Makers of small appliances and electronics need a tabletop SCARA robot arm, with two arm joints that swing level and a tool that lifts and turns. It picks parts from trays, turns them and presses them into housings. The plants run the robots themselves, two shifts a day, and pay for every repair. Their own fitters must be able to change wearing parts and cables on site. Precision matters more than the last bit of price: this is a middle-priced machine.

It works indoors at 10 to 35 °C, in a closed cell. The controller has its own cabinet and is a separate job. Two 4 mm air lines must be brought past both arm joints. With the power off, the load must stay up, yet a fitter must be able to free the tool by hand. If control fails at full speed and load, the arm must be stopped before it strikes its own base.

The maker is a small robot firm with turning, milling, sheet-metal and assembly shops. Foundries, moulders, platers, painters, board makers and drive suppliers are within reach.

| Need | Target or limit |
|---|---|
| Volume | 300 a year |
| Reach / payload / stroke | 400 mm / 5 kg / 150 mm |
| Lowest tool face above bench | 20 mm at most |
| Field at full reach | at least 230° |
| Nearest working radius | 150 mm at most |
| Speed across the table | at least 5 m/s |
| Lift speed / tool turning | at least 900 mm/s / 2,000°/s |
| Upward acceleration with payload | 2 g |
| Pressing force | 100 N |
| Repeatability | 0.03 mm |
| Base, without mating plugs | 160 mm wide, 230 mm behind its axis |
| Height, any arm position | 700 mm |
| Mass | 20 kg |
| Supply | 220 V |
| Tool face | ISO 9409-1-31.5-4-M5 |
| Bench | four M8 threads on 76 x 120 mm |

# The design

**What the load asks for**

Five kilograms lifted at 2 g press on the tool with 5 x 3 x 9.81 = 147 N, so I design for 150 N down. Pressing parts in gives 100 N up. The swing matters more. With the payload at 400 mm, I estimate 1.8 kg m² about the shoulder, including the motor's rotor seen through its gear.

**Two equal arms**

The arms must add up to 400 mm and fold to within 150 mm. If I take 250 and 150 mm, an elbow bent by 141° leaves the tool at 163 mm. Two arms of 200 mm bring it to 2 x 200 x cos 70.5° = 134 mm. So the arms are equal, with the elbow free to ±141° and the shoulder to ±132°.

The lowest tool face sets the column's height. The outer arm's underside lies 233 mm above the bench, and the tool face hangs 216 mm below it at the end of the stroke. That leaves 17 mm.

**No backlash at the tool**

One arc minute at the shoulder is 0.12 mm at the tool, four times the allowed error, so ordinary planetary gears are out. Both arm joints get strain wave units of 50:1 with crossed roller outputs, size 25 at the shoulder and size 17 at the elbow. They are driven by 400 W and 200 W servos. At 5,000 rpm each joint turns at 600°/s. The reducers set the torque: 39 N m rated and 98 peak at the shoulder, 21 and 44 at the elbow. The shoulder's 98 N m brings 1.8 kg m² to full speed in about 0.2 s.

The elbow motor could stand in the base and drive through belts. That would take 0.84 kg off the elbow, but 0.84 x 0.2² is only 0.034 kg m², or 2% of the total, and belt stretch would enter the position. The motor stands on the elbow.

**One shaft that lifts and turns**

A separate screw and guide would need two nuts side by side in a nose 89 mm wide. A roll motor riding on the lift would add 0.64 kg to the moving load. I take a hollow 16 mm ball screw spline with two rotary nuts. Turning the screw nut alone lifts the shaft; turning both together rolls it.

The lift has a 100 W servo and a 32:44 belt. Payload and shaft weigh 54 N, and need 162 N at 2 g. The nut, its pulley and the rotor act like another 7.6 kg or so, which adds 149 N. The sum is 311 N, against a 335 N peak. I rate the lift at 73% of its motor's torque, which halves the motor's loss under a closed cover. At 90% efficiency that leaves 113 N continuous for pressing.

The roll has the same servo and two belts, 20:60 and 18:60, or 10:1. It gives 2.8 N m rated and 8.5 peak. The last belt then pulls 8.5 / 0.02865 = 297 N, where its 15 mm may carry 300. That is the tightest margin in the drive, so the belt's maker must confirm the 300 N, or the roll's peak torque comes down.

Both small motors have brakes. The lift's holds 173 N, three times the weight. The roll needs one too, or the payload would screw the shaft down through the locked screw nut. A button on the deck releases both.

**When control fails**

A runaway at the shoulder brings ½ x 1.8 x 10.5² = 99 J. A dog under the inner arm meets a 95 Shore A urethane pad, backed by a post cast on the base, so the pad's own screws don't carry the blow. I estimate 16 kN, with the arm at rest at 144°, short of the conduit fitting. A motor still driving with 98 N m over the pad's 11° would add 19 J, which has yet to be worked into that estimate. At the elbow, 24 J go into a smaller pad backed by an alloy steel blade, with about 10 kN. The lift has a urethane buffer at each end.

**Castings, turned parts and sheet**

Column, inner arm and outer arm are sand-cast in A356 and milled at their seats. Milled from solid, the base would start as a 144 x 260 x 176 mm block of 18 kg. Die-casting tools are too dear for 300 a year. The castings carry draft and 2 mm of machining stock, and each takes one core.

The round parts about the drives are turned from 6061: motor adapters, nut housing and top flange. Large pulleys are turned from toothed bar. Brackets and panels are laser-cut steel. The cover is moulded in ABS; its tool has to be spread over several years.

Two of the bench's M8 threads come under the cable box, where no key reaches. A 16 mm sub-plate is therefore bolted down first, and the foot is set on its two 6 mm dowels and held by four M8 screws.

**Leads past two turning joints**

Leads through the joints would need hollow reducers with their motors set aside. Instead, a 28 mm corrugated conduit arches from the cable box behind the column to the deck above the elbow. Eight leads and two air tubes lie loose in it. In-line plugs in the box, reached through the rear hatch, let a fitter change the whole loom, and their codings keep motor and brake leads from being crossed.

**Building it and opening it again**

The shoulder drive goes into the column from above, then the top flange and inner arm. The outer arm is finished on the bench. The shaft is wound in from below and run through its stroke, which lines up the nut housing before that is screwed down. Belts are tensioned by slotted motor plates and a sliding idler fork. With deck, conduit and cover on, the outer arm is set on the inner one and screwed from below.

For service, the cover slides up the conduit with all leads plugged. The first roll belt should come off with the shaft in place, once the lift motor is out and its belt pushed aside. The two belts on the nuts are endless, so changing them means drawing the shaft and lifting the housing. Whether a plant's fitters can do it stays open; if they can't, the nose must be redrawn.

**Check against the brief**

- Volume: the processes suit 300 a year. Cost: not costed; quotes for castings, drives and the cover's tool are needed before release.
- Reach, stroke: met, 200 + 200 = 400 mm and 150 mm. Payload: 5 kg isn't shown yet; the shaft's fatigue strength at its grooves has to be worked out for the swing.
- Lowest tool face: met, 17 mm.
- Field at full reach: met, 264°. Folded toward the rear, the tool would hit the cable box, so the controller keeps the shaft 90 mm from the base's middle plane there.
- Nearest radius: met in front and at the sides, 134 mm; behind the base the same lane applies.
- Speed across the table: 10.5 x 0.4 + 10.5 x 0.2 = 6.3 m/s, but only with the shaft raised, and to be tested there with the payload on. Fully lowered, 5 kg at the tool face would pull sideways with 550 N on 192 mm of shaft, about 340 MPa before its grooves are counted, and a payload's centre hangs lower still. So the controller lowers both arm joints' top speed as the shaft goes down, to half at the bottom, where a quarter of the pull leaves about 85 MPa from the swing; halfway down, at three quarters of the speed, it is about 115 MPa. At the bottom the tool makes 3.1 m/s, which misses the 5. The buyer has yet to say whether 5 m/s with a raised shaft is enough; if not, the shaft must be thicker.
- Lift speed: met, 1,100 mm/s alone. With the roll also at full speed, the lift motor's 6,000 rpm allow about 1,050.
- Tool turning: met, 2,600°/s.
- 2 g upward: to be tested; I calculate 311 of 335 N, with 10% already taken off for friction.
- Pressing: met, 113 N rated.
- Repeatability: to be tested.
- Base: met, 144 mm wide and 201 mm back to the socket rims.
- Height: with the shoulder at its limit the conduit's ends come within 149 mm, and I estimate its crown at 635 mm; to be tested.
- Mass: 15.3 kg estimated; to be weighed.
- Supply, tool face, bench threads: met, with 220 V motors, four M5 on a 31.5 mm circle, and four M8 screws on 76 x 120 mm.
- Air lines: met, with two fittings on the deck; from there the user leads them to the tool.
- Repairs on site: to be tested. Pads and loom are in easy reach, the belts on the nuts are not.
- Two shifts a day at 35 °C, with the small motors under a closed cover: to be tested.
- Power off: the brakes hold the load, met. Fed from the mains, the button's 24 V core would free the tool by hand only after a stop, and be dead with the mains off. So a 24 V battery of 1.2 Ah in the controller's cabinet feeds it, which I set as a demand on that job. The two brakes take 12 W, or 0.5 A, so it lasts for over an hour of pressing; with it, freeing by hand is met. The button frees both brakes at once, so a loaded tool must be held while it is pressed. The core may be live only while both small motors' windings are shorted, so that the load sinks slowly; how fast has to be tested with 5 kg.
- Runaway: missed toward the rear, where only the controller keeps the tool off the cable box, and near the bench, where an elbow stopped at 151° lets the tool strike the foot's corners; to be tested at the ends of the joints' ranges. There the shoulder's blow, 16 kN at 82 mm, twists the foot with 1,310 N m. It slows the arm at 1,310 / 1.8 = 730 rad/s², and with about 4.2 kg m of mass times radius the arm also thrusts sideways with 3.1 kN. Two M8 screws would see 7.4 kN each by the twist alone, and four still see 4.5 kN each with the thrust, where I count on a grip of 2.5 kN. So the foot has four screws and two hardened dowels, 120 mm apart. Even if the screws gripped nothing, a dowel would carry at most 1,310 / 0.12 = 10.9 kN by the twist and 1.6 kN of thrust. These 12.5 kN are 440 MPa in shear, under half of what a hardened pin stands, and 160 MPa on the cast foot, which bears them. The sub-plate's four bench screws, 71 mm from the axis, see 4.6 kN each by the twist and 0.8 kN by the thrust, also more than their grip. The plate may therefore shift by up to 1 mm, until the screws bear on their holes; an M8 screw of class 8.8 shears only at about 17 kN. For box and corners, a watch with position sensors of its own must before release cut and brake both arm drives in time; the braking angles have to be worked out, and will cost speed near the base. The elbow's bearing would see about its static rating, and the shoulder's comes near its own. A runaway doesn't heed the lower speed set for a lowered shaft. At the bottom of the stroke, 5 kg slowed at 730 rad/s² would pull sideways with 5 x 730 x 0.4 = 1,460 N, about 900 MPa before the grooves are counted, and may bend or break the shaft. So the watch must also hold both joints to the speed set for the shaft's height. After such a hit the pad is changed, and the reducer, the shaft and the sub-plate's place on the bench are checked. The lift's upper stop puts about 6.3 kN on the spline nut's bearing, which its supplier must confirm. The model doesn't have the watch and its sensors yet.

design.py (build123d, millimetres) builds the pieces and their assembly, and ends with product, the parts list, where each made piece names the folder of its shop programs. Its other words: bodies: what moves as one, the first standing still; joins: how the copies of a body hold; joints: a tree, each at 0 in the pose drawn; couples: gears, screws, belts and cables; cables: drawn only; order: each copy with the way it comes from, and how far; show: about six seconds of the product at work; stands: false if it is held, hung or bolted down; mounted: what a wall, door or bench holds; slings: cloth or cord fast to two bodies; in_place: wound, tied or threaded where it sits; yearly: how many are made in a year; spec: the ratings, loads, sizes and flows of such a product; aside: pushed off its place meanwhile; drives: what moves each axis; tools: tool points with their payload; unit: two parts of one bought reducer or screw. Part 1 of 4:

FILE: design.py
"""Four-axis tabletop SCARA: 400 mm reach, 150 mm stroke, 5 kg."""

import functools
import math

from build123d import *


# ---- Axes
INNER_L, OUTER_L = 200, 200
J1_POSE, J2_POSE = -81, 59  # from the front of the base, and from the straight arm
J1_RANGE, J2_RANGE, J4_RANGE = 132, 141, 360  # each way
STROKE, STROKE_UP, OVERTRAVEL = 150, 12, 7

# ---- Shop standards
PITCH = {3: 0.5, 4: 0.7, 5: 0.8, 6: 1.0, 8: 1.25, 20: 1.0, 25: 1.5, 28: 1.5}
TAP_DRILL = {3: 2.5, 4: 3.3, 5: 4.2, 6: 5.0, 8: 6.8, 25: 23.5}
CLEAR = {3: 3.4, 4: 4.5, 5: 5.5, 6: 6.6, 8: 9}
COUNTERBORE, COUNTERSINK = {3: 6, 4: 7.5, 5: 10, 8: 14}, {3: 6.8, 5: 11.3}
CAP_HEAD = {3: (5.5, 2.5), 4: (7, 3), 5: (8.5, 4), 6: (10, 5), 8: (13, 6)}  # ISO 4762: head and key
CLINCH_D = 4.2  # hole of an M3 press-in nut or standoff
LEAD, PILOT_LEAD = 0.5, 0.3  # lead-in chamfer, and that of a short pilot
SLIP, WIDE_SLIP, LOOSE = 0.03, 0.08, 0.2  # play of a pilot in its H7 bore, of one over 70 across, and of a spigot that only guides
BOND, CUT_PLAY = 0.02, 0.4  # gap for retaining compound; play of a pilot in a laser-cut hole
STOCK = 2  # machining stock on castings
DRAFT, CORE_PRINT = 1.5, 25

# ---- Sub-plate and column (z from the foot's underside)
PLATE_T, PLATE_SINK = 16, 9
PLATE_BOLTS = [(x, y) for x in (-38, 38) for y in (-60, 60)]  # to the bench, under the foot
FOOT_W, FOOT_D, FOOT_T, FOOT_BOW, FOOT_CORNER, FOOT_EDGE = 140, 150, 14, 2, 10, 1.5
FOOT_HOLES = [(x, y) for x in (-60, 60) for y in (-65, 65)]
FOOT_DOWELS, FOOT_DOWEL_D, FOOT_DOWEL_L, FOOT_DOWEL_SINK, FOOT_DOWEL_SEAT = [(-60, 50), (60, 50)], 6, 28, 15, 5.98  # pressed into the sub-plate; the foot slides over them
FOOT_SPOT_D, FOOT_DRAFT = 14, 1.1  # the foot's top is drafted, so the screws get spot faces
COLUMN_R, COLUMN_H, COLUMN_WALL, COLUMN_FILLET = 59, 168, 6, 8
FLARE_R, FLARE_FROM, FLARE_TO = 63.5, 136, 162
FIELD_CORNER, COLUMN_FIELD_W, COLUMN_FIELD_Z, COLUMN_FIELD_DEPTH = 4, 53, (73, 97), 1.2  # sunk field on the column's front
GEAR_BORE_D, LEDGE_Z, LEDGE_T, LEDGE_D = 108, 133, 12, 84  # seat of the shoulder drive
BOX_W, BOX_Z0, BOX_Z1, BOX_BACK, BOX_CORNER = 104, 38, 169, 185, 8  # cable box behind the column
BOX_RIM, HATCH_W, HATCH_H, PASSAGE_W, PASSAGE_Z = 8, 72, 92, 60, (50, 112)
EARTH_SCREWS, EARTH_FACE, EARTH_SPOT_D = [(15, 21), (-15, 21)], 54, 17
BOX_MID = (BOX_Z0 + BOX_Z1) / 2
CONDUIT_Y, CONDUIT_SEAT, CONDUIT_SPOT_D, CONDUIT_THREAD = 145, 162, 40, 25
FLANGE_T, FLANGE_BORE, FLANGE_SPIGOT = 9, 88, 3
FLANGE_SCREW_R, FLANGE_SCREW_FIRST, FLANGE_SINK = 58.5, -15, 4.5

# ---- Inner arm (z from its underside, x from the shoulder)
ARM_GAP = 1
INNER_T, INNER_SIDE = 31, 20
INNER_PLAN = (53, 47, 750)  # radius at the shoulder, at the elbow, and of the bowed flanks
INNER_TOP_PLAN = (38, 36, 5000)
INNER_WALL, RIB = 6, 5
INNER_BAYS = [(54, 73, 28), (78, 96, 28), (101, 141, RIB), (153, 170, 30)]  # from, to, and the middle rib, which is wide over the dog and under the stop block
SHOULDER_POCKET, SHOULDER_SEAT, SHOULDER_SINK = (88, 8), 11, 10
ELBOW_POCKET, ELBOW_SEAT = (42, 16), 28

# ---- Hard stops
# A runaway at full speed and load brings 100 J to the shoulder and 24 J to the elbow. Pads of 95 Shore A urethane (E 55 MPa) take it, with metal over their whole face on both sides:
#   at the shoulder 13 cm3 are crushed by 43%, with 16 kN, and the arm stands at 144 degrees; at the elbow 2 cm3 by 51%, with 10 kN, at 151 degrees.
STOP_SPARE, STOP_ROOT, STOP_COUNTERBORE = 1, 2, 8  # degrees from a range's end to its pad; radius at loaded roots; for M4 heads
DOG_ENDS, DOG_W, DOG_H = (66, 98), 20, 13  # cast under the inner arm
POST_RADII, POST_HALF, POST_CORNER, POST_STOCK = (65, 98), 14, 4, (54, 102)  # cast on the cable box: degrees to each side; width and rear end as cast
STOP_SEAT_Z, STOP_SEAT_R, STOP_SEAT_HALF, STOP_SEAT_CORNER, STOP_ROOF_R, STOP_ROOF_T = 164, 118, 65, 4.5, 130, 10  # the pad's seat, and the thick roof under it
J1_BUFFER_T, J1_BUFFER_BRIDGE, J1_BUFFER_SCREW_AT, J1_BUFFER_SINK, J1_BUFFER_CORNER = 12, (112, 26), (105, 8), 4, 6  # pairs are a radius and degrees to each side
BLOCK_R, BLOCK_H, BLOCK_SCREW_Y, BLOCK_SINK = 53, 7.5, 11, 4.5  # on the inner arm, from the elbow
BLOCK_FLANK = [(20.5, 6), (5, 18), (-5, 18)]  # a bar of 10 x 36, with a nose under the outer arm
BLOCK_NOSE_SCREW, TENON_Y, TENON_R, TENON_H = 14, 12, 4, 5  # a tenon keys the block into the arm
ANVIL_ENDS, ANVIL_W, ANVIL_T, ANVIL_SINK, ANVIL_SCREW_Y, BLADE_T = (34, 60), 36, 5, 7.5, 11, 5  # let into the outer arm's underside
J2_BUFFER_T, J2_BUFFER_TAIL, J2_BUFFER_SCREW, J2_BUFFER_SINK = 7, (76, 7), (69, 0), 3

# ---- Outer arm and cover (z from the arm's underside, the cover's from its own lower edge, x from the elbow)
ELBOW_GAP = 8
OUTER_PLAN = (49, 44.5, 1200)
OUTER_T, OUTER_EDGE, OUTER_TUCK = 21, 4, 0.8
LIP_H, LIP_OUT, LIP_IN, SHELF_Z, FLOOR_T = 9, 3.6, 8.5, 20, 6
OUTER_BAYS = [(56, 84, 48, 14), (89, 104, 48, FLOOR_T), (112, 160, 49, 10)]  # from, to, width, floor
J2_SEAT, J2_SEAT_D, NOSE_SEAT = 18, 82, 15
COVER_WALL, COVER_EDGE, TOWER_PROUD = 3, 5, 0.3
COVER_ROWS = [(0, 49, 44.5), (97, 47.3, 41), (195, 45.6, 35.4)]  # height, radius at the elbow and at the nose
DECK_Z, DECK_END, SADDLE_Z, SADDLE_FROM = 183, 100, 151, 158
SADDLE_BLEND, DECK_BLEND, TOWER_BLEND, SHAFT_HOLE_D = 50, 25, 2, 37
COVER_FIELD_X, COVER_FIELD_Z, COVER_FIELD_DEPTH = (7, 56), (115, 137), 0.6  # sunk field on the left flank
SHEET = 1.5
DECK_T, DECK_GAP, DECK_ENDS = 3, 0.8, [(-20, 10, 13), (44, 14, 12)]  # the panel lies flush in the cover's opening; its corners' centres and radii
DECK_FIXINGS, DECK_EARTH = [(x, side * y) for x, y in ((-24.5, 12), (24, 19)) for side in (1, -1)], (26, 0)  # panel to brackets; earth stud
DECK_SCREWS = [(x, side * y) for x, y in ((-11, 29), (61, 22)) for side in (1, -1)]  # cover to brackets
DECK_AIR = [(42, 16), (42, -16)]
RELEASE_AT, RELEASE_D, RELEASE_L, RELEASE_PITCH = (-25, 0), 7, 7, 0.75  # brake release button, behind the conduit
REAR_COVER_T, REAR_COVER_Z, REAR_COVER_NOTCH = 1.5, 98, 14
WINDOW_W, WINDOW_Z = 52, (108, 168)  # service opening under the rear cover
COVER_SCREW_ANGLES, COVER_SCREW_Z = (150, 210), 4.5  # at the rear

# ---- Shaft and its fittings (z from the shaft's lower end)
SHAFT_D, SHAFT_BORE, SHAFT_L, SHAFT_LEAD, SHAFT_DROP = 16, 11, 364, 16, 72
UPPER_COLLAR = dict(d=30, t=8, screw=3, at=11.5, seat=4)
LOWER_COLLAR = dict(d=35, t=8, screw=3, at=12.5, seat=6.5, hinge=3.5)
COLLAR_BUFFER_H = 9  # the top of the black neck is a urethane washer on the lower collar, which cushions the lift's upper stop
SNAP_WIRE, SNAP_SINK = 1.6, 2  # DIN 7993 A16 rings, one shut in by each collar
SLIT = 1.2
HOLDER_D, HOLDER_L, HOLDER_BEVEL, HOLDER_FLOOR = 40, 18, 3.5, 6
HELIX_FROM, HELIX_TURNS, BALL_R, SPLINE_R, SPLINE_ROWS = 116.5, 16, 1.4, 1.2, (-115, -65, 65, 115)  # the ball track runs out through the upper end
HOLDER_SET_Z, HOLDER_SET_ANGLES, SHAFT_FLAT = 12, (45, 135), 1
# Tool face to ISO 9409-1-31.5-4-M5: rim 40 h8, recess 20 H7, pin hole 5 H7
HOLDER_PCD, HOLDER_RECESS, HOLDER_PIN, HOLDER_PIN_ANGLE, HOLDER_THREAD = 31.5, (20, 4), (5, 6), -45, (5, 8)

# ---- Conduit, nominal size AD28.5 with M25 x 1.5 fittings; M12 x 1 bulkhead unions for 4 mm tube
CONDUIT_D, CONDUIT_ROOT, CONDUIT_BORE, CONDUIT_PITCH = 28, 25, 23.5, 5
CONDUIT_ARCH = [(5, 145, 264), (12, 144, 382), (-14, 117, 515), (-60, 73, 578), (-104, 36, 593), (-145, 7, 581), (-184, -20, 530)]
FITTING_D, FITTING_H, FITTING_SOCKET, FITTING_THREAD_L, CLIP_ANGLE = 36, 32, 10, 8, 8
HARNESS_D, HARNESS_PAST, LANES, LANE_D = 19, 4, 10, 4.6  # the loose leads in the conduit
# In-line plugs in the cable box: each half's housing and the socket's nose. Each motor's nose has its rib in a place of its own, and the brakes' housing is flat, so no plug enters another's socket.
MOTOR_PLUG, BRAKE_PLUG, PLUG_RIB = ((10, 10, 14), (7, 7, 6)), ((12, 6, 14), (9, 3, 6)), (1, 0.8)
LOOM_PLUGS = {"Shoulder": (MOTOR_PLUG, -2.4), "Elbow": (MOTOR_PLUG, -0.8), "Lift": (MOTOR_PLUG, 0.8), "Roll": (MOTOR_PLUG, 2.4), "Brake": (BRAKE_PLUG, 0)}
LOOM_ROW, LOOM_ROW_AT, SHOULDER_PLUG_AT = {"Elbow": 30, "Lift": 19, "Roll": 8, "Brake": -4}, (98, 120), (-32, 104, 55)  # where they lie
UNION_D, UNION_AF, UNION_NUT, UNION_L, UNION_PITCH, TUBE_D = 12, 14, 3, 12, 1, 4

# ---- Servos: standard 60 and 40 mm frames
FRAME_60 = dict(side=60, corner=80, pilot=50, pilot_h=3, pcd=70, shaft=14, shaft_l=30, core=30, encoder=24)
FRAME_40 = dict(side=40, corner=54, pilot=30, pilot_h=2.5, pcd=46, shaft=8, shaft_l=25, core=18, encoder=22)
SERVO_FLANGE = 6
J1_MOTOR_L, J2_MOTOR_L, BRAKED_MOTOR_L = 99, 80, 103
KEY, KEY_L, FLAT = 5, 16, 0.5

# ---- Cup-type strain wave units, catalogue sizes 25 and 17 (z from the input face)
SIZE_25 = dict(d=107, flange=10, length=46, body=86, output=73, pilot=67, pilot_h=3, cup=62, cup_l=30, pcd=96, screw=5, out_pcd=42, out_n=8, out_screw=8, out_depth=12, dowel_r=30, ring=74)
SIZE_17 = dict(d=79, flange=8, length=37, body=63, output=50, pilot=48, pilot_h=2, cup=42.5, cup_l=25, pcd=71, screw=3, out_pcd=27, out_n=6, out_screw=5, out_depth=10, dowel_r=18, ring=54)
GEAR_RATIO, GEAR_SCREWS, OUTPUT_PROUD, DOWEL_D, DOWEL_L, DOWEL_SEAT = 50, 12, 4, 4, 10, 3.98
ADAPTER_T, J2_ADAPTER_D, J2_ADAPTER_SINK = 16, 80, 5
CORD, GROOVE_DEPTH, GROOVE_W, MOTOR_RING = 1.5, 1.2, 2.1, 54  # O-rings in face grooves, squeezed 20%
WASHER_D, WASHER_T, WASHER_PCD = 30, 3, 22  # holds a wave generator

# ---- Rotary nuts of the 16 x 16 ball screw spline and their housing
NUT_BODY, NUT_FLANGE, NUT_FLANGE_T, NUT_RING_L, NUT_PCD = 42, 54, 4, 15, 48
NUT_SLEEVE, NUT_END, NUT_END_L = 31.5, 32.5, 3
SPLINE_NUT_L, SCREW_NUT_L, SPLINE_PCD, SCREW_PCD = 46.4, 38, 25, 25.5
HOUSING_D, HOUSING_BORE, HOUSING_ROOF_T, HOUSING_NECK, HOUSING_NECK_BORE = 74, 62, 15.5, 46, 34
HOUSING_WINDOW, HOUSING_PCD, HOUSING_ANGLES = 54, 68, (0, 55, 110, 250, 305)
LIFT_BUFFER_D, LIFT_BUFFER_BORE, LIFT_BUFFER_H, LIFT_BUFFER_SINK = 30, 18, 20, 3  # takes the 9 J of a full-speed descent in 7 mm, with 2.7 kN
BUFFER_GRIP = 0.5  # its seat is smaller by this much, and so is the collar buffer's bore than the shaft
NOSE_COVER_D, NOSE_COVER_T, NOSE_COVER_BORE, NOSE_COVER_PCD = 75.5, 3, 33, 58

# ---- 3GT belts (pitch, length, width) and pulleys (teeth)
# Such a belt may pull 20 N a mm of width. At the drives' peaks the lift belt pulls 45 N, the first roll belt 100 N and the second 297 N.
LIFT_BELT, LIFT_TEETH = (3, 309, 9), (32, 44)
FIRST_BELT, FIRST_TEETH = (3, 294, 9), (20, 60)
SECOND_BELT, SECOND_TEETH = (3, 240, 15), (18, 60)
PITCH_LINE, BELT_BACK = 0.381, 1.26  # above the pulley's tips
TOOTH_DEPTH, TOOTH_TIP_R, TOOTH_FLANK_R, TOOTH_FLANK_AT, TOOTH_ROOT_R = 1.14, 0.85, 1.52, 0.61, 0.25  # the 3GT tooth, which the grooves follow
SECOND_BELT_Z, FIRST_BELT_Z, LIFT_BELT_Z = 24, 50.5, 63.5  # lower edges
PULLEY_HUB, PULLEY_POCKET, PULLEY_BORE, PULLEY_RECESS, STOCK_HUB, SET_SCREW_ANGLES = 38, 33, 18, 2, 6, (0, 90)
SPLINE_PULLEY = dict(belt=SECOND_BELT, teeth=SECOND_TEETH[1], hub=3, face=17, web=9, pcd=SPLINE_PCD)
SCREW_PULLEY = dict(belt=LIFT_BELT, teeth=LIFT_TEETH[1], hub=3, face=11, web=9, pcd=SCREW_PCD)
WHEEL_FACE, WHEEL_HUB, WHEEL_HUB_D = 11, 7, 18

# ---- Motor stands and plates, and the intermediate shaft
STAND_T, STAND_Y, STAND_ENDS, STAND_STEP, STAND_SCREW_X = 10, 34.5, (36, 123), 82.5, (46, 79.5, 113)
ROLL_PLATE_Z, LIFT_PLATE_Z = 66, 75
MOTOR_PLATE_L, MOTOR_PLATE_T, MOTOR_PLATE_SCREW_X, TRAVEL = 44, 6, 14, 4
MOTOR_PLATE_PLAY = 0.3  # to each deck bracket, so that a plate slides between them to tension its belt
BEARING_ID, BEARING_OD, BEARING_W = 8, 22, 7  # 608
IDLER_SEAT, IDLER_ENDS, IDLER_W, IDLER_FOOT_W, IDLER_SHOULDER, IDLER_MOUTH, IDLER_THROAT = 8, (-28, 15), 30, 52, (19, 1), 25, 19
IDLER_SCREWS, WHEEL_HOLE_D = [(x, y) for x in (-7, 7) for y in (-21, 21)], 7  # a key reaches them through the wheel
KEEPER_ENDS, KEEPER_W = (-12, 17), 51
IDLER_COLLAR, IDLER_FLAT_L = (11, 1.5), 6

# ---- Deck brackets
BRACKET_T, BRACKET_BEND, BRACKET_FOOT, BRACKET_TOP = 2, 1.5, (40, 84), (-4, 68)
BRACKET_SCREWS = [(48, 25), (76, 25)]  # into the motor stand
BRACKET_FLANGE = [(BRACKET_TOP[1], 16), (54, 16), (54, 25.5), (31, 25.5), (31, 14), (17, 14), (17, 20), (-19, 20), (-19, 7), (-30, 7), (-30, 24), (-17, 35), (BRACKET_TOP[0], 35)]
BRACKET_WINDOW = [(54, 50), (70, 50), (70, 125), (56, 158), (16, 158)]
BRACKET_TIES, TIE_HOLE_D, KEY_HOLE_D = [(34, 168), (44, 168)], 4, 5

# ---- Connector panel and board (x, height above the box's middle)
PANEL_W, PANEL_H = 94, 116
PANEL_SCREWS = [(x, y) for x in (-38.5, 38.5) for y in (-49, 49)]
POWER_PLUG, SIGNAL_PLUG, POWER_D, SIGNAL_D = (-14, -26), (20, -30), 28, 20
PANEL_AIR, EARTH_STUDS, LUG_T, LUG_L, LOCK_WASHER_T = [(7, -5), (25, -5)], [(-17, -2), (-30, -2)], 0.8, 6, 0.5
BOARD_W, BOARD_H, BOARD_T, BOARD_AT, BOARD_LIFT = 64, 42, 1.6, 24, 10
CELL_D, CELL_L = 14.5, 25  # ER14250
BOARD_HOLES = [(x, y) for x in (-28, 28) for y in (-17, 17)]
BOARD_SOCKETS = {"controller": (0, 14.5), "shoulder": (-18, -14.5), "elbow": (-6, -14.5), "lift": (6, -14.5), "roll": (18, -14.5)}


# ---- Worked out from the sizes
def polar(radius, angle):
    return radius * math.cos(math.radians(angle)), radius * math.sin(math.radians(angle))


def circle_of(d, count, first=0):
    return [polar(d / 2, first + 360 * k / count) for k in range(count)]


def shifted(points, x, y=0):
    return [(px + x, py + y) for px, py in points]


def slope(angle):
    return math.tan(math.radians(angle))


def pitch_r(belt, teeth):
    return belt[0] * teeth / (2 * math.pi)


def tip_r(belt, teeth):
    return pitch_r(belt, teeth) - PITCH_LINE


def centres(belt, teeth):
    """The centre distance that a belt gives its two pulleys."""
    small, large = (pitch_r(belt, n) for n in teeth)
    free = belt[1] - math.pi * (small + large)
    return round((free + math.sqrt(free**2 - 8 * (large - small) ** 2)) / 4, 2)


def flank(plan, length):
    """Where a bowed flank leaves the first end's circle, and where it meets the other's."""
    r0, r1, bow = plan
    x = ((bow - r0) ** 2 - (bow - r1) ** 2 + length**2) / (2 * length)
    y = math.sqrt((bow - r0) ** 2 - x**2)
    return (-x * r0 / (bow - r0), y * r0 / (bow - r0)), (length + (length - x) * r1 / (bow - r1), y * r1 / (bow - r1))


def inset(plan, by):
    return tuple(r - by for r in plan)


LIFT_X = OUTER_L - centres(LIFT_BELT, LIFT_TEETH)
IDLER_X = OUTER_L - centres(SECOND_BELT, SECOND_TEETH)
ROLL_X = IDLER_X - centres(FIRST_BELT, FIRST_TEETH)
MOTOR_PLATES = [(ROLL_X, ROLL_PLATE_Z), (LIFT_X, LIFT_PLATE_Z)]
MOTOR_PLATE_SCREWS = [(x, y) for x in (-MOTOR_PLATE_SCREW_X, MOTOR_PLATE_SCREW_X) for y in (-STAND_Y, STAND_Y)]
STAND_SCREWS = [(x, y) for x in STAND_SCREW_X for y in (-STAND_Y, STAND_Y)]
IDLER_FOOT_T = IDLER_SHOULDER[1] + BEARING_W
IDLER_H = IDLER_FOOT_T + IDLER_MOUTH + BEARING_W
IDLER_SHAFT_ENDS = (IDLER_SHOULDER[1] + LEAD - IDLER_H, IDLER_COLLAR[1] + WHEEL_FACE + WHEEL_HUB)  # from the collar's underside
IDLER_FLAT_Z = (IDLER_FOOT_T + LEAD + STOCK_HUB / 2 - IDLER_H, IDLER_SHAFT_ENDS[1] - IDLER_FLAT_L / 2)
SCREW_NUT_Z = LIFT_BELT_Z + LIFT_BELT[2] + 1 + SCREW_PULLEY["hub"] + NUT_FLANGE_T + NUT_END_L - PULLEY_RECESS
HOUSING_ROOF = SCREW_NUT_Z - NOSE_SEAT
HOUSING_SEAT_TOP = HOUSING_ROOF + NUT_RING_L - NUT_FLANGE_T + LEAD
HOUSING_NECK_TOP = HOUSING_ROOF + SCREW_NUT_L - NUT_FLANGE_T - NUT_END_L + 2
LIFT_BUFFER_Z = SHAFT_L - SHAFT_DROP - UPPER_COLLAR["t"] + STROKE_UP - STROKE - OVERTRAVEL - LIFT_BUFFER_H
HOUSING_H = LIFT_BUFFER_Z + LIFT_BUFFER_SINK - NOSE_SEAT
LOWER_COLLAR_Z = HOLDER_L - HOLDER_FLOOR + LOOSE  # clear of the tool holder, which seats on the shaft's end
SNAP_GROOVES = [SHAFT_L - SNAP_SINK, LOWER_COLLAR_Z + SNAP_SINK]
NOSE_COVER_SCREWS = [polar(NOSE_COVER_PCD / 2, a) for a in (-30, 30, 180)]
FLANGE_SCREWS = circle_of(2 * FLANGE_SCREW_R, 4, FLANGE_SCREW_FIRST)
HOUSING_SCREWS = [polar(HOUSING_PCD / 2, a) for a in HOUSING_ANGLES]
BLOCK_SCREWS = [(0, -BLOCK_SCREW_Y), (0, BLOCK_SCREW_Y), (BLOCK_NOSE_SCREW, 0)]
POST_TOP = STOP_SEAT_Z + J1_BUFFER_T
J1_BUFFER_SCREWS = [polar(J1_BUFFER_SCREW_AT[0], 90 + side * J1_BUFFER_SCREW_AT[1]) for side in (1, -1)]
ANVIL_FACE = ANVIL_SINK - ANVIL_T
ANVIL_SCREWS = [(sum(ANVIL_ENDS) / 2, side * ANVIL_SCREW_Y) for side in (1, -1)]
J1_GEAR_Z = COLUMN_H + FLANGE_T + ARM_GAP + SHOULDER_SEAT - SIZE_25["length"]
J2_GEAR_Z = J2_SEAT + SIZE_17["flange"]
DECK_UNDER = DECK_Z - COVER_WALL
BRACKET_Y = STAND_Y + STAND_T / 2 + BRACKET_T
BRACKET_H = OUTER_T + DECK_UNDER - NOSE_SEAT
BRACKET_WEB = [(BRACKET_FOOT[0], 0), (BRACKET_FOOT[1], 0), (BRACKET_FOOT[1], 130), (BRACKET_TOP[1], BRACKET_H - 16), (BRACKET_TOP[1], BRACKET_H), (BRACKET_TOP[0], BRACKET_H),
               (BRACKET_TOP[0], BRACKET_H - 30), (BRACKET_FOOT[0], 40)]
KEY_HOLE = (ROLL_X - MOTOR_PLATE_SCREW_X, STAND_Y)
LANE_R = (HARNESS_D - LANE_D) / 2
WAVE_TOP = FRAME_60["shaft_l"] - ADAPTER_T
CELL_AXIS = CELL_D / 2 + 1.5
LOW = (Align.CENTER, Align.CENTER, Align.MIN)
HIGH = (Align.CENTER, Align.CENTER, Align.MAX)


# ---- Features that many pieces share; each works on the piece that is being built
def turned(profile, mode=Mode.ADD):
    """Revolves (radius, z) points about z."""
    with BuildSketch(Plane.XZ) as section:
        Polygon(*profile, align=None)
    revolve(section.sketch, Axis.Z, mode=mode)


def disc(d, z0, z1, at=(0, 0), mode=Mode.ADD):
    with Locations((*at, min(z0, z1))):
        Cylinder(d / 2, abs(z1 - z0), align=LOW, mode=mode)


def top(z):
    return Plane.XY.offset(z)


def under(z):
    """A face that looks down, with the piece's own x; y is mirrored."""
    return Plane((0, 0, z), x_dir=(1, 0, 0), z_dir=(0, 0, -1))


def side_face(radius, angle, z):
    """A face that looks outward from the z axis."""
    return Plane((*polar(radius, angle), z), x_dir=(0, 0, 1), z_dir=(*polar(1, angle), 0))


def mirrored(points):
    return [(x, -y) for x, y in points]


def sunk(face, points, profile):
    """Cuts a round hole of (radius, depth) points into the face at each point."""
    with BuildPart(mode=Mode.PRIVATE) as tool:
        turned([(0, -profile[0][1]), *((r, -depth) for r, depth in profile), *([(0, -profile[-1][1])] if profile[-1][0] else [])])
    with Locations(*(face.location * Location(p) for p in points)):
        add(tool.part, mode=Mode.SUBTRACT)


def drilled(face, points, d, depth, above=0):
    sunk(face, points, [(d / 2, -above), (d / 2, depth)])


def bored(face, points, d, depth):
    """A seat with a lead-in."""
    sunk(face, points, [(d / 2 + LEAD, 0), (d / 2, LEAD), (d / 2, depth)])


def run_out(size):
    """How much deeper than its thread a blind hole is drilled."""
    return min(3 * PITCH[size], 4)


def tapped(face, points, size, depth):
    core, floor = TAP_DRILL[size] / 2, depth + run_out(size)
    sunk(face, points, [(size / 2, 0), (size / 2, depth), (core, depth), (core, floor), (0, floor + core * slope(20))])


def counterbored(face, points, size, sink, depth, d=None):
    r = (d or COUNTERBORE[size]) / 2
    sunk(face, points, [(r, 0), (r, sink), (CLEAR[size] / 2, sink), (CLEAR[size] / 2, depth)])


def countersunk(face, points, size, depth):
    sunk(face, points, [(COUNTERSINK[size] / 2, 0), (CLEAR[size] / 2, (COUNTERSINK[size] - CLEAR[size]) / 2), (CLEAR[size] / 2, depth)])


def slots(points, thickness):
    """Slots along x that let a belt be tensioned."""
    with BuildSketch() as outline:
        with Locations(*points):
            SlotCenterToCenter(TRAVEL, CLEAR[4])
    extrude(outline.sketch, thickness, mode=Mode.SUBTRACT)


def arm_outline(plan, length, z=0):
    """Two round ends joined by bowed flanks."""
    (x0, y0), (x1, y1) = flank(plan, length)
    with BuildSketch(top(z)) as outline:
        with BuildLine():
            ThreePointArc((x0, y0), (-plan[0], 0), (x0, -y0))
            RadiusArc((x0, -y0), (x1, -y1), -plan[2])
            ThreePointArc((x1, -y1), (length + plan[1], 0), (x1, y1))
            RadiusArc((x1, y1), (x0, y0), -plan[2])
        make_face()
    return outline.sketch


def pad(plane, x0, x1, y0, y1, corner):
    with BuildSketch(plane) as outline:
        with Locations(((x0 + x1) / 2, (y0 + y1) / 2)):
            RectangleRounded(x1 - x0, y1 - y0, corner)
    return outline.sketch


def band(circles, plane=Plane.XY):
    """The outline of a band round (x, y, radius) circles, taken anticlockwise."""
    ways = [math.atan2(b[1] - a[1], b[0] - a[0]) - math.acos((a[2] - b[2]) / math.dist(a[:2], b[:2])) for a, b in zip(circles, circles[1:] + circles[:1])]
    on = lambda c, way: (c[0] + c[2] * math.cos(way), c[1] + c[2] * math.sin(way))
    with BuildSketch(plane) as outline:
        with BuildLine():
            for k, c in enumerate(circles):
                ThreePointArc(on(c, ways[k - 1]), on(c, ways[k - 1] + (ways[k] - ways[k - 1]) % math.tau / 2), on(c, ways[k]))
                Line(on(c, ways[k]), on(circles[(k + 1) % len(circles)], ways[k]))
        make_face()
    return outline.sketch


# ======== Base
def foot_outline(z=0):
    """The flanks swell toward the parting line by the pattern's draft."""
    x, y = FOOT_W / 2, FOOT_D / 2
    with BuildSketch(top(z)) as outline:
        Polygon((x, -y), (x + FOOT_BOW, 0), (x, y), (-x, y), (-x - FOOT_BOW, 0), (-x, -y), align=None)
        fillet([v for v in outline.vertices() if abs(v.Y) > 1], FOOT_CORNER)
    return outline.sketch


def make_sub_plate():
    with BuildPart() as plate:
        extrude(foot_outline(), PLATE_T)
        chamfer(plate.edges().filter_by(Plane.XY), LEAD)
        drilled(top(PLATE_T), FOOT_HOLES, 8, PLATE_T)  # M8, for the foot
        drilled(top(PLATE_T), FOOT_DOWELS, FOOT_DOWEL_SEAT, PLATE_T)
        counterbored(top(PLATE_T), PLATE_BOLTS, 8, PLATE_SINK, PLATE_T)
    return plate.part


def back(y):
    """A face of the cable box that looks to the rear; its x runs against the column's."""
    return Plane((0, y, BOX_MID), x_dir=(-1, 0, 0), z_dir=(0, 1, 0))


def box_section(y, wall=0):
    half_w, half_h = BOX_W / 2 - wall - y * slope(DRAFT), (BOX_Z1 - BOX_Z0) / 2 - wall - y * slope(DRAFT)
    return pad(back(y), -half_w, half_w, -half_h, half_h, BOX_CORNER - wall / 2)


@functools.cache
def column_outside():
    """The casting's outside with its stock, parted at y = 0."""
    ridge, edge = FOOT_T + 0.3 + FOOT_D / 2 * slope(FOOT_DRAFT), FOOT_D / 2 + 1
    with BuildPart() as outside:
        extrude(foot_outline(-2 * STOCK), FOOT_T + 4 * STOCK)
        with BuildSketch(Plane.YZ):
            fall = edge * slope(FOOT_DRAFT)
            Polygon((0, -STOCK - fall), (edge, -STOCK), (edge, ridge - fall), (0, ridge), align=None)
        extrude(amount=FOOT_W, both=True, mode=Mode.INTERSECT)
        fillet([e for e in outside.faces().sort_by(Axis.Z)[-1].edges() if e.center().Y > 1], FOOT_EDGE)
        mirror(about=Plane.XZ)
        with BuildSketch(Plane.XZ):
            with BuildLine():
                Polyline((COLUMN_R + COLUMN_FILLET, FOOT_T), (COLUMN_R + COLUMN_FILLET, 1), (0, 1), (0, COLUMN_H + 3 * STOCK), (FLARE_R, COLUMN_H + 3 * STOCK), (FLARE_R, FLARE_TO))
                TangentArc((COLUMN_R, FLARE_FROM), (FLARE_R, FLARE_TO), tangent=(0, 1))
                Line((COLUMN_R, FLARE_FROM), (COLUMN_R, FOOT_T + COLUMN_FILLET))
                RadiusArc((COLUMN_R, FOOT_T + COLUMN_FILLET), (COLUMN_R + COLUMN_FILLET, FOOT_T), -COLUMN_FILLET)
            make_face()
        revolve(axis=Axis.Z)
        with BuildSketch(Plane.YZ):
            eaves, fall = COLUMN_H + STOCK, edge * slope(FOOT_DRAFT)
            Polygon((-edge, eaves), (0, eaves + fall), (edge, eaves), (edge, eaves + 9), (-edge, eaves + 9), align=None)
        extrude(amount=FOOT_W, both=True, mode=Mode.SUBTRACT)
        loft([box_section(0), box_section(BOX_BACK + STOCK)])
        half, low = POST_STOCK[0] / 2, STOP_SEAT_Z - STOP_ROOF_T / 2
        extrude(pad(back(POST_STOCK[1]), -half, half, low - BOX_MID, POST_TOP + STOCK - BOX_MID, 3), LEDGE_D / 2 - POST_STOCK[1], taper=-DRAFT)  # the stop post's stock
        with BuildPart(mode=Mode.SUBTRACT):
            extrude(pad(Plane.XZ.offset(COLUMN_R - 10), -COLUMN_FIELD_W / 2, COLUMN_FIELD_W / 2, *COLUMN_FIELD_Z, FIELD_CORNER), 11, taper=-DRAFT)
            disc(2 * (COLUMN_R - COLUMN_FIELD_DEPTH), 0, COLUMN_H, mode=Mode.SUBTRACT)
    return outside.part


@functools.cache
def column_core():
    """The room inside: column, passage and cable box, with a print through each opening."""
    bore, ledge, neck = COLUMN_R - COLUMN_WALL, LEDGE_D / 2 - STOCK, GEAR_BORE_D / 2 - STOCK
    with BuildPart() as core:
        loft([box_section(0, COLUMN_WALL), box_section(BOX_BACK - BOX_RIM, COLUMN_WALL)])
        with BuildSketch() as plan:
            with Locations((0, BOX_BACK / 2)):
                Rectangle(BOX_W - 2 * COLUMN_WALL - 6, BOX_BACK)
            Circle(COLUMN_R, mode=Mode.SUBTRACT)
            fillet(plan.vertices().sort_by(Axis.Y)[:2], 4)
        extrude(amount=COLUMN_H, mode=Mode.INTERSECT)
        disc(CONDUIT_SPOT_D, CONDUIT_SEAT - FITTING_THREAD_L, COLUMN_H, (0, CONDUIT_Y), Mode.SUBTRACT)  # boss of the conduit fitting
        disc(2 * STOP_ROOF_R, STOP_SEAT_Z - STOP_ROOF_T, COLUMN_H, mode=Mode.SUBTRACT)  # thick roof under the stop post
        extrude(pad(back(0), -PASSAGE_W / 2, PASSAGE_W / 2, PASSAGE_Z[0] - BOX_MID, PASSAGE_Z[1] - BOX_MID, 10), COLUMN_R + 10)
        extrude(pad(back(BOX_BACK - 2 * BOX_RIM), -HATCH_W / 2, HATCH_W / 2, -HATCH_H / 2, HATCH_H / 2, 6), 2 * BOX_RIM + CORE_PRINT)
        turned([(0, -CORE_PRINT), (bore, -CORE_PRINT), (bore, LEDGE_Z - LEDGE_T - 4), (bore - 4, LEDGE_Z - LEDGE_T), (ledge, LEDGE_Z - LEDGE_T), (ledge, LEDGE_Z + STOCK),
                (neck - 3, LEDGE_Z + STOCK), (neck, LEDGE_Z + STOCK + 3), (neck, COLUMN_H + CORE_PRINT), (0, COLUMN_H + CORE_PRINT)])
    return core.part


def sector(r0, r1, half):
    """Part of a ring behind the column, so many degrees to each side."""
    with BuildSketch() as outline:
        Circle(r1)
        Circle(r0, mode=Mode.SUBTRACT)
        Polygon((0, 0), polar(3 * r1, 90 - half), polar(3 * r1, 90 + half), align=None, mode=Mode.INTERSECT)
    return outline.sketch


def post_outline(r0=POST_RADII[0]):
    with BuildSketch() as outline:
        add(sector(r0, POST_RADII[1], POST_HALF))
        fillet(outline.vertices(), POST_CORNER)
    return outline.sketch


def stop_seat():
    """The floor on three sides of the stop post, where the pad lies and the dog passes."""
    with BuildSketch() as outline:
        add(sector(POST_RADII[0], STOP_SEAT_R, STOP_SEAT_HALF))
        add(post_outline(GEAR_BORE_D / 2), mode=Mode.SUBTRACT)
        fillet([v for v in outline.vertices() if v.Y < POST_RADII[0]], STOP_SEAT_CORNER)
    return outline.sketch


def make_column():
    with BuildPart() as column:
        add(column_outside())
        add(column_core(), mode=Mode.SUBTRACT)
        split(bisect_by=top(0), keep=Keep.TOP)
        split(bisect_by=top(COLUMN_H), keep=Keep.BOTTOM)
        split(bisect_by=back(BOX_BACK), keep=Keep.BOTTOM)
        bored(top(COLUMN_H), [(0, 0)], GEAR_BORE_D, COLUMN_H - LEDGE_Z)
        bored(top(LEDGE_Z), [(0, 0)], LEDGE_D, LEDGE_T + 1)
        drilled(top(LEDGE_Z), circle_of(SIZE_25["pcd"], GEAR_SCREWS), SIZE_25["screw"], LEDGE_T + 2)
        tapped(top(COLUMN_H), FLANGE_SCREWS, 4, 9)
        drilled(top(FOOT_T), FOOT_HOLES, CLEAR[8], FOOT_T)
        drilled(top(FOOT_T + 4), FOOT_HOLES, FOOT_SPOT_D, 4)
        drilled(top(FOOT_T + 4), FOOT_DOWELS, FOOT_DOWEL_D + SLIP, FOOT_T + 4)
        drilled(top(CONDUIT_SEAT), [(0, CONDUIT_Y)], CONDUIT_SPOT_D, 0, above=4)
        drilled(top(CONDUIT_SEAT), [(0, CONDUIT_Y)], CONDUIT_THREAD, FITTING_THREAD_L)
        extrude(Pos(0, 0, STOP_SEAT_Z) * stop_seat(), J1_BUFFER_T, dir=(0, 0, 1), mode=Mode.SUBTRACT)
        extrude(Pos(0, 0, COLUMN_H) * post_outline(), POST_TOP - COLUMN_H, dir=(0, 0, 1))
        drilled(top(STOP_SEAT_Z), J1_BUFFER_SCREWS, 4, STOP_ROOF_T)
        drilled(back(EARTH_FACE), EARTH_SCREWS, EARTH_SPOT_D, 0, above=COLUMN_WALL)
        tapped(back(EARTH_FACE), EARTH_SCREWS, 4, 8)
        drilled(back(BOX_BACK), PANEL_SCREWS, 4, BOX_RIM)
    return column.part


def make_shoulder_buffer():
    """A wing on each side of the post, whose end lies flat on the dog as that arrives; the bridge behind the post takes the screws."""
    turn = J1_RANGE + STOP_SPARE - 90
    apex = DOG_W / 2 / math.cos(math.radians(turn))
    with BuildPart() as buffer:
        with BuildSketch() as outline:
            Circle(POST_RADII[1])
            Polygon((0, apex), *shifted([polar(2 * STOP_SEAT_R, a) for a in (turn, 180 - turn)], 0, apex), align=None, mode=Mode.INTERSECT)
            add(sector(POST_RADII[0], *J1_BUFFER_BRIDGE))
            add(Face(stop_seat().wire().offset_2d(-LOOSE / 2)), mode=Mode.INTERSECT)
            fillet([v for v in outline.vertices() if abs(v.X) > POST_STOCK[0] / 2], J1_BUFFER_CORNER)
        extrude(amount=J1_BUFFER_T)
        counterbored(top(J1_BUFFER_T), J1_BUFFER_SCREWS, 4, J1_BUFFER_SINK, J1_BUFFER_T, STOP_COUNTERBORE)
    return buffer.part


def top_flange_profile():
    outer, bore, spigot = FLARE_R, FLANGE_BORE / 2, (GEAR_BORE_D - LOOSE) / 2
    return [(bore, -FLANGE_SPIGOT), (spigot - LEAD, -FLANGE_SPIGOT), (spigot, LEAD - FLANGE_SPIGOT), (spigot, 0), (outer - LEAD, 0), (outer, LEAD),
            (outer, FLANGE_T - LEAD), (outer - LEAD, FLANGE_T), (bore, FLANGE_T)]


def make_top_flange():
    with BuildPart() as flange:
        turned(top_flange_profile())
        counterbored(top(FLANGE_T), FLANGE_SCREWS, 4, FLANGE_SINK, FLANGE_T)
    return flange.part


# ======== Inner arm
def half_width(plan, length, x):
    (x0, y0), _ = flank(plan, length)
    centre = [v * (1 - plan[2] / plan[0]) for v in (x0, y0)]
    return centre[1] + math.sqrt(plan[2] ** 2 - (x - centre[0]) ** 2)


def dog_outline(z=0, stock=0):
    return pad(top(z), DOG_ENDS[0] - stock, DOG_ENDS[1] + stock, -DOG_W / 2 - stock, DOG_W / 2 + stock, 2 + stock)


def dog_stock():
    """The dog as cast, in a hollow of the core's print."""
    with BuildPart(mode=Mode.PRIVATE) as dog:
        loft([dog_outline(-DOG_H - STOCK, STOCK), dog_outline(-STOCK, STOCK + DOG_H * slope(DRAFT))])
    return dog.part


@functools.cache
def inner_arm_outside():
    """A bevelled beam with stock on both faces; parted at its underside."""
    with BuildPart() as outside:
        loft([arm_outline(inset(INNER_PLAN, -(INNER_SIDE + STOCK) * slope(DRAFT)), INNER_L, -STOCK), arm_outline(INNER_PLAN, INNER_L, INNER_SIDE),
              arm_outline(INNER_TOP_PLAN, INNER_L, INNER_T), arm_outline(inset(INNER_TOP_PLAN, STOCK), INNER_L, INNER_T + STOCK)], ruled=True)
        add(dog_stock())
    return outside.part


@functools.cache
def inner_arm_core():
    """The bays between the ribs and the pockets of both joints, standing on one print."""
    roof, knee = INNER_T - INNER_WALL, INNER_SIDE - 3
    with BuildPart() as core:
        for x0, x1, rib in INNER_BAYS:
            wide = min(half_width(INNER_PLAN, INNER_L, x) for x in (x0, x1)) - INNER_WALL
            for side in (1, -1):
                rows = [(-STOCK, 0, wide + 0.6), (knee, 0.6, wide), (roof - 2, 0.8, wide - 9), (roof, 2.8, wide - 12)]
                loft([pad(top(z), x0 + by, x1 - by, *sorted((side * (rib / 2 + by), side * edge)), 6 - by) for z, by, edge in rows], ruled=True)
        for x, (d, depth) in ((0, SHOULDER_POCKET), (INNER_L, ELBOW_POCKET)):
            loft([Pos(x, 0, z) * Face(Wire.make_circle(d / 2 - STOCK - by)) for z, by in ((-STOCK, 0), (depth - STOCK - 3, 0.6), (depth - STOCK, 3.6))], ruled=True)
        loft([arm_outline(inset(INNER_PLAN, by), INNER_L, z) for z, by in ((-STOCK - CORE_PRINT, 4), (-STOCK, 3))], ruled=True)
        add(dog_stock(), mode=Mode.SUBTRACT)
    return core.part


def output_screws(unit):
    return circle_of(unit["out_pcd"], unit["out_n"])


def output_dowel(unit):
    return polar(unit["dowel_r"], 180 / unit["out_n"])


def tenon_outline(x=0, z=0, play=0):
    return band([(x + dx, y, TENON_R - play / 2) for dx, y in ((0, -TENON_Y), (BLOCK_NOSE_SCREW, 0), (0, TENON_Y))], top(z))


def make_inner_arm():
    with BuildPart() as arm:
        add(inner_arm_outside())
        add(inner_arm_core(), mode=Mode.SUBTRACT)
        split(bisect_by=top(0), keep=Keep.TOP)
        split(bisect_by=top(INNER_T), keep=Keep.BOTTOM)
        # the dog of the shoulder's stop
        extrude(dog_outline(), -DOG_H)
        fillet(arm.faces().filter_by(Plane.XY).sort_by(Axis.Z)[1].inner_wires().sort_by_distance((sum(DOG_ENDS) / 2, 0, 0))[0].edges(), STOP_ROOT)
        # shoulder
        drilled(under(0), [(0, 0)], *SHOULDER_POCKET)
        bored(under(SHOULDER_POCKET[1]), [(0, 0)], SIZE_25["output"], SHOULDER_SEAT - SHOULDER_POCKET[1])
        counterbored(top(INNER_T), output_screws(SIZE_25), 8, SHOULDER_SINK, INNER_T)
        drilled(under(SHOULDER_SEAT), mirrored([output_dowel(SIZE_25)]), DOWEL_SEAT, 7)
        # elbow
        drilled(under(0), [(INNER_L, 0)], *ELBOW_POCKET)
        bored(top(INNER_T), [(INNER_L, 0)], SIZE_17["output"], INNER_T - ELBOW_SEAT)
        drilled(top(ELBOW_SEAT), shifted(output_screws(SIZE_17), INNER_L), CLEAR[5], ELBOW_SEAT - ELBOW_POCKET[1])
        drilled(top(ELBOW_SEAT), shifted(mirrored([output_dowel(SIZE_17)]), INNER_L), DOWEL_SEAT, 7)
        extrude(tenon_outline(INNER_L - BLOCK_R, INNER_T), -TENON_H - LEAD, mode=Mode.SUBTRACT)
        tapped(top(INNER_T - TENON_H - LEAD), shifted(BLOCK_SCREWS, INNER_L - BLOCK_R), 4, 8.5)
    return arm.part


def block_outline():
    with BuildSketch() as outline:
        Polygon(*BLOCK_FLANK, *mirrored(BLOCK_FLANK[::-1]), align=None)
        fillet(outline.vertices(), 1)
    return outline.sketch


def make_stop_block():
    with BuildPart() as block:
        extrude(block_outline(), BLOCK_H)
        extrude(tenon_outline(play=LOOSE), -TENON_H)
        counterbored(top(BLOCK_H), BLOCK_SCREWS, 4, BLOCK_SINK, BLOCK_H + TENON_H, STOP_COUNTERBORE)
    return block.part


# ======== Outer arm
@functools.cache
def outer_arm_outside():
    """A tray with stock underneath and round its lip; parted at the cover's seam."""
    with BuildPart() as outside:
        loft([arm_outline(inset(OUTER_PLAN, OUTER_TUCK), OUTER_L), arm_outline(OUTER_PLAN, OUTER_L, OUTER_T)], ruled=True)
        fillet(outside.edges().group_by(Axis.Z)[0], OUTER_EDGE)
        loft([arm_outline(inset(OUTER_PLAN, OUTER_EDGE + 2), OUTER_L, -STOCK), arm_outline(inset(OUTER_PLAN, OUTER_EDGE + 1), OUTER_L)], ruled=True)
        loft([arm_outline(inset(OUTER_PLAN, by), OUTER_L, z) for z, by in ((OUTER_T, 0), (OUTER_T + STOCK, 0.2), (OUTER_T + LIP_H, LIP_OUT - STOCK))], ruled=True)
    return outside.part

@functools.cache
def outer_arm_core():
    """The room inside the lip, the bays between the ribs and the holes of both joints, on one print."""
    rows = ((SHELF_Z, LIP_IN + 2), (SHELF_Z + 2, LIP_IN + 0.3), (OUTER_T + LIP_H, LIP_IN), (OUTER_T + LIP_H + CORE_PRINT, LIP_IN + 1))
    with BuildPart() as core:
        loft([arm_outline(inset(OUTER_PLAN, by), OUTER_L, z) for z, by in rows], ruled=True)
        for x0, x1, wide, floor in OUTER_BAYS:
            loft([pad(top(z), x0 + by, x1 - by, by - wide / 2, wide / 2 - by, 6 - by) for z, by in ((floor, 2.6), (floor + 2, 0.6), (SHELF_Z + 2, 0))], ruled=True)
        for x, d in ((0, SIZE_17["body"]), (OUTER_L, NUT_BODY)):
            with Locations((x, 0, -STOCK)):
                Cone(d / 2 - STOCK - 1, d / 2 - STOCK, OUTER_T + STOCK, align=LOW)
    return core.part


def cover_screw_face(angle, radius, z):
    return side_face(radius, angle, z + COVER_SCREW_Z)


def stand_seat(side, z=0):
    """Takes a motor stand and the deck bracket beside it."""
    return pad(top(z), STAND_ENDS[0] - 4, STAND_ENDS[1] + 4, *sorted((side * (STAND_Y - STAND_T / 2 - LOOSE), side * (BRACKET_Y + 0.5))), 3.5)


def idler_seat(z=0):
    """Guides the idler's housing as it tensions the second roll belt."""
    return pad(top(z), IDLER_X + IDLER_ENDS[0] - TRAVEL, IDLER_X + IDLER_ENDS[1] + TRAVEL, -(IDLER_FOOT_W + LOOSE) / 2, (IDLER_FOOT_W + LOOSE) / 2, 4.5)


def anvil_outline(z=0, play=0):
    return pad(top(z), ANVIL_ENDS[0] + play / 2, ANVIL_ENDS[1] - play / 2, (play - ANVIL_W) / 2, (ANVIL_W - play) / 2, 4)


def make_outer_arm():
    nose, crown = [(OUTER_L, 0)], OUTER_T + LIP_H
    with BuildPart() as arm:
        add(outer_arm_outside())
        add(outer_arm_core(), mode=Mode.SUBTRACT)
        split(bisect_by=top(0), keep=Keep.TOP)
        # the ledge and lip that take the cover
        extrude(arm_outline(inset(OUTER_PLAN, -2), OUTER_L, OUTER_T) - arm_outline(inset(OUTER_PLAN, LIP_OUT), OUTER_L, OUTER_T), LIP_H + 1, dir=(0, 0, 1), mode=Mode.SUBTRACT)
        for angle in COVER_SCREW_ANGLES:
            drilled(cover_screw_face(angle, OUTER_PLAN[0] - LIP_OUT, OUTER_T), [(0, 0)], 4, 7)
        # elbow
        drilled(top(crown), [(0, 0)], J2_SEAT_D, crown - J2_SEAT)
        bored(top(J2_SEAT), [(0, 0)], SIZE_17["body"], J2_SEAT)
        tapped(top(J2_SEAT), circle_of(SIZE_17["pcd"], GEAR_SCREWS), SIZE_17["screw"], 7.5)
        extrude(anvil_outline(), ANVIL_SINK, mode=Mode.SUBTRACT)
        tapped(under(ANVIL_SINK), ANVIL_SCREWS, 5, 8.5)
        tapped(under(0), [J2_BUFFER_SCREW], 4, 9.5)
        # nose
        drilled(top(crown), nose, HOUSING_D, crown - NOSE_SEAT)
        bored(top(NOSE_SEAT), nose, NUT_BODY, NOSE_SEAT)
        tapped(top(NOSE_SEAT), shifted(circle_of(NUT_PCD, 6), OUTER_L), 3, 7.5)
        counterbored(under(0), shifted(HOUSING_SCREWS, OUTER_L), 3, NOSE_SEAT / 2, NOSE_SEAT)
        drilled(under(0), nose, NOSE_COVER_D + 0.5, NOSE_COVER_T)
        tapped(under(NOSE_COVER_T), shifted(NOSE_COVER_SCREWS, OUTER_L), 3, 6.5)
        # seats of the motor stands and the idler
        for side in (1, -1):
            extrude(stand_seat(side, NOSE_SEAT), crown, mode=Mode.SUBTRACT)
        counterbored(under(0), STAND_SCREWS, 5, 6, NOSE_SEAT)
        extrude(idler_seat(IDLER_SEAT), crown, mode=Mode.SUBTRACT)
        drilled(top(IDLER_SEAT), shifted(IDLER_SCREWS, IDLER_X), 4, IDLER_SEAT)
    return arm.part


def make_elbow_anvil():
    """A blade behind the elbow's pad; its foot lies deep in the arm, which leaves the pad room to bulge. z = 0 is the arm's underside."""
    with BuildPart() as anvil:
        with BuildSketch(Plane.YZ) as section:
            with Locations((0, ANVIL_FACE)):
                Rectangle(ANVIL_W, ANVIL_T, align=(Align.CENTER, Align.MIN))
                Rectangle(BLADE_T, ANVIL_FACE + J2_BUFFER_T, align=(Align.CENTER, Align.MAX))
            fillet(section.vertices().sort_by_distance((0, ANVIL_FACE))[:2], STOP_ROOT)
        extrude(amount=ANVIL_ENDS[1])
        extrude(anvil_outline(-J2_BUFFER_T, LOOSE), J2_BUFFER_T + ANVIL_SINK, mode=Mode.INTERSECT)
        countersunk(under(ANVIL_FACE), ANVIL_SCREWS, 5, ANVIL_T)
    return anvil.part


def make_elbow_buffer():
    """Straddles the blade; each wing has the shape of the stop block's flank as that arrives. z = 0 is the arm's underside."""
    wing = [tuple(Vector(BLOCK_R - x, -y).rotate(Axis.Z, 180 - J2_RANGE - STOP_SPARE))[:2] for x, y in BLOCK_FLANK]
    side = [J2_BUFFER_TAIL, *wing[:0:-1], (ANVIL_ENDS[0], wing[0][1])]
    with BuildPart() as buffer:
        with BuildSketch() as outline:
            Polygon(*side, *mirrored(side[::-1]), align=None)
            fillet(outline.vertices(), 2.5)
            SlotCenterToCenter(2 * ANVIL_ENDS[1], BLADE_T + LOOSE, mode=Mode.SUBTRACT)
        extrude(amount=-J2_BUFFER_T)
        counterbored(under(-J2_BUFFER_T), [J2_BUFFER_SCREW], 4, J2_BUFFER_SINK, J2_BUFFER_T, STOP_COUNTERBORE)
    return buffer.part


def panel_outline(z, grow=0):
    rear, front = DECK_ENDS
    return band([(x, side * y, r + grow) for (x, y, r), side in ((rear, -1), (front, -1), (front, 1), (rear, 1))], top(z))


@functools.cache
def cover_body(wall):
    """The cover as a solid, or with a wall the room inside: a tapering hull with deck and saddle, and the tower round the shaft."""
    height, ramp = COVER_ROWS[-1][0], math.atan2(DECK_Z - SADDLE_Z, SADDLE_FROM - DECK_END)
    slip = wall * math.tan(ramp / 2)
    with BuildPart() as body:
        loft([arm_outline(inset((rear, nose, OUTER_PLAN[2]), wall), OUTER_L, z) for z, rear, nose in COVER_ROWS])
        with BuildSketch(Plane.XZ) as above:
            Polygon((-60, DECK_Z - wall), (DECK_END - slip, DECK_Z - wall), (SADDLE_FROM - slip, SADDLE_Z - wall), (260, SADDLE_Z - wall), (260, height + 9), (-60, height + 9), align=None)
            fillet(above.vertices().sort_by_distance((DECK_END, DECK_Z))[0], DECK_BLEND - wall)
            fillet(above.vertices().sort_by_distance((SADDLE_FROM, SADDLE_Z))[0], SADDLE_BLEND + wall)
        extrude(amount=60, both=True, mode=Mode.SUBTRACT)
        fillet([e for e in body.edges() if e.bounding_box().min.Z > SADDLE_Z - 5 and e.bounding_box().size.X > 1], COVER_EDGE - wall)
        with BuildSketch(Plane.XZ) as tower:
            with BuildLine():
                rim = [(OUTER_L + nose + TOWER_PROUD - wall, min(z, height - wall)) for z, _, nose in COVER_ROWS]
                ThreePointArc(*rim)
                Polyline(rim[-1], (OUTER_L, height - wall), (OUTER_L, 0), rim[0])
            make_face()
            fillet(tower.vertices().sort_by_distance(rim[-1])[0], COVER_EDGE - wall)
        revolve(axis=Axis((OUTER_L, 0, 0), (0, 0, 1)))
        fillet(body.edges().sort_by_distance((OUTER_L - COVER_ROWS[-1][2], 0, SADDLE_Z))[0], TOWER_BLEND + min(wall, TOWER_BLEND))  # round the tower's foot, running out on the flanks
    return body.part


def window_block(reach):
    """What the service opening takes out of the cover's rear wall."""
    with BuildPart(mode=Mode.PRIVATE) as block:
        extrude(pad(Plane.YZ.offset(-WINDOW_W / 2), -WINDOW_W / 2, WINDOW_W / 2, *WINDOW_Z, 8), WINDOW_W / 2 - reach)
    return block.part


def field_block(reach):
    """What the sunk field takes out of the cover's left flank."""
    with BuildPart(mode=Mode.PRIVATE) as block:
        extrude(pad(Plane.XZ, *COVER_FIELD_X, *COVER_FIELD_Z, FIELD_CORNER), -reach)
        add(cover_body(COVER_FIELD_DEPTH), mode=Mode.SUBTRACT)
    return block.part


@functools.cache
def cover_moulding():
    height = COVER_ROWS[-1][0]
    with BuildPart() as cover:
        add(cover_body(0))
        add(cover_body(COVER_WALL), mode=Mode.SUBTRACT)
        extrude(panel_outline(DECK_UNDER, DECK_GAP), COVER_WALL, mode=Mode.SUBTRACT)  # lets the cover slide up the conduit, with all leads plugged
        add(window_block(OUTER_PLAN[0] + 1), mode=Mode.SUBTRACT)
        add(field_block(OUTER_PLAN[0] + 5), mode=Mode.SUBTRACT)
        drilled(top(DECK_Z), DECK_SCREWS, 4, DECK_Z - DECK_UNDER)
        drilled(top(height), [(OUTER_L, 0)], SHAFT_HOLE_D, COVER_WALL)
    return cover.part


def make_cover():
    with BuildPart() as cover:
        add(cover_moulding())
        for angle in COVER_SCREW_ANGLES:
            drilled(cover_screw_face(angle, OUTER_PLAN[0] + 1, 0), [(0, 0)], CLEAR[4], 2 * COVER_WALL)
    return cover.part


def rear_cover_body(wall):
    """The cover's round rear end as a solid, grown by a wall."""
    (_, foot, _), (height, head, _) = COVER_ROWS[0], COVER_ROWS[-1]
    radius = lambda z: foot + (head - foot) * z / height + LOOSE + wall
    with BuildPart() as body:
        with BuildSketch(Plane.XZ) as section:
            corner = (radius(DECK_Z), DECK_Z + wall)
            Polygon((0, REAR_COVER_Z), (radius(REAR_COVER_Z), REAR_COVER_Z), corner, (0, corner[1]), align=None)
            fillet(section.vertices().sort_by_distance(corner)[0], COVER_EDGE + wall)
        revolve(axis=Axis.Z)
    return body.part


def make_rear_cover():
    """Wraps the cover's rear and the edge of its deck, over the service opening; the rear deck screws hold it."""
    r = OUTER_PLAN[0]
    with BuildPart() as cover:
        add(rear_cover_body(REAR_COVER_T))
        add(rear_cover_body(0), mode=Mode.SUBTRACT)
        with BuildSketch():
            Polygon((-REAR_COVER_NOTCH, 0), (0, -r), (r + 1, -r), (r + 1, r), (0, r), align=None)
        extrude(amount=DECK_Z + REAR_COVER_T, mode=Mode.SUBTRACT)
        extrude(panel_outline(DECK_Z, DECK_GAP), REAR_COVER_T, mode=Mode.SUBTRACT)
        drilled(top(DECK_Z + REAR_COVER_T), DECK_SCREWS[:2], CLEAR[3], REAR_COVER_T)
    return cover.part


def make_deck_panel():
    with BuildPart() as panel:
        extrude(panel_outline(0), DECK_T)
        drilled(top(DECK_T), [(0, 0)], CONDUIT_THREAD + CUT_PLAY, DECK_T)
        drilled(top(DECK_T), DECK_AIR, UNION_D + CUT_PLAY, DECK_T)
        drilled(top(DECK_T), [RELEASE_AT], RELEASE_D + LOOSE, DECK_T)
        drilled(top(DECK_T), [DECK_EARTH], 4, DECK_T)
        countersunk(top(DECK_T), DECK_FIXINGS, 3, DECK_T)
    return panel.part
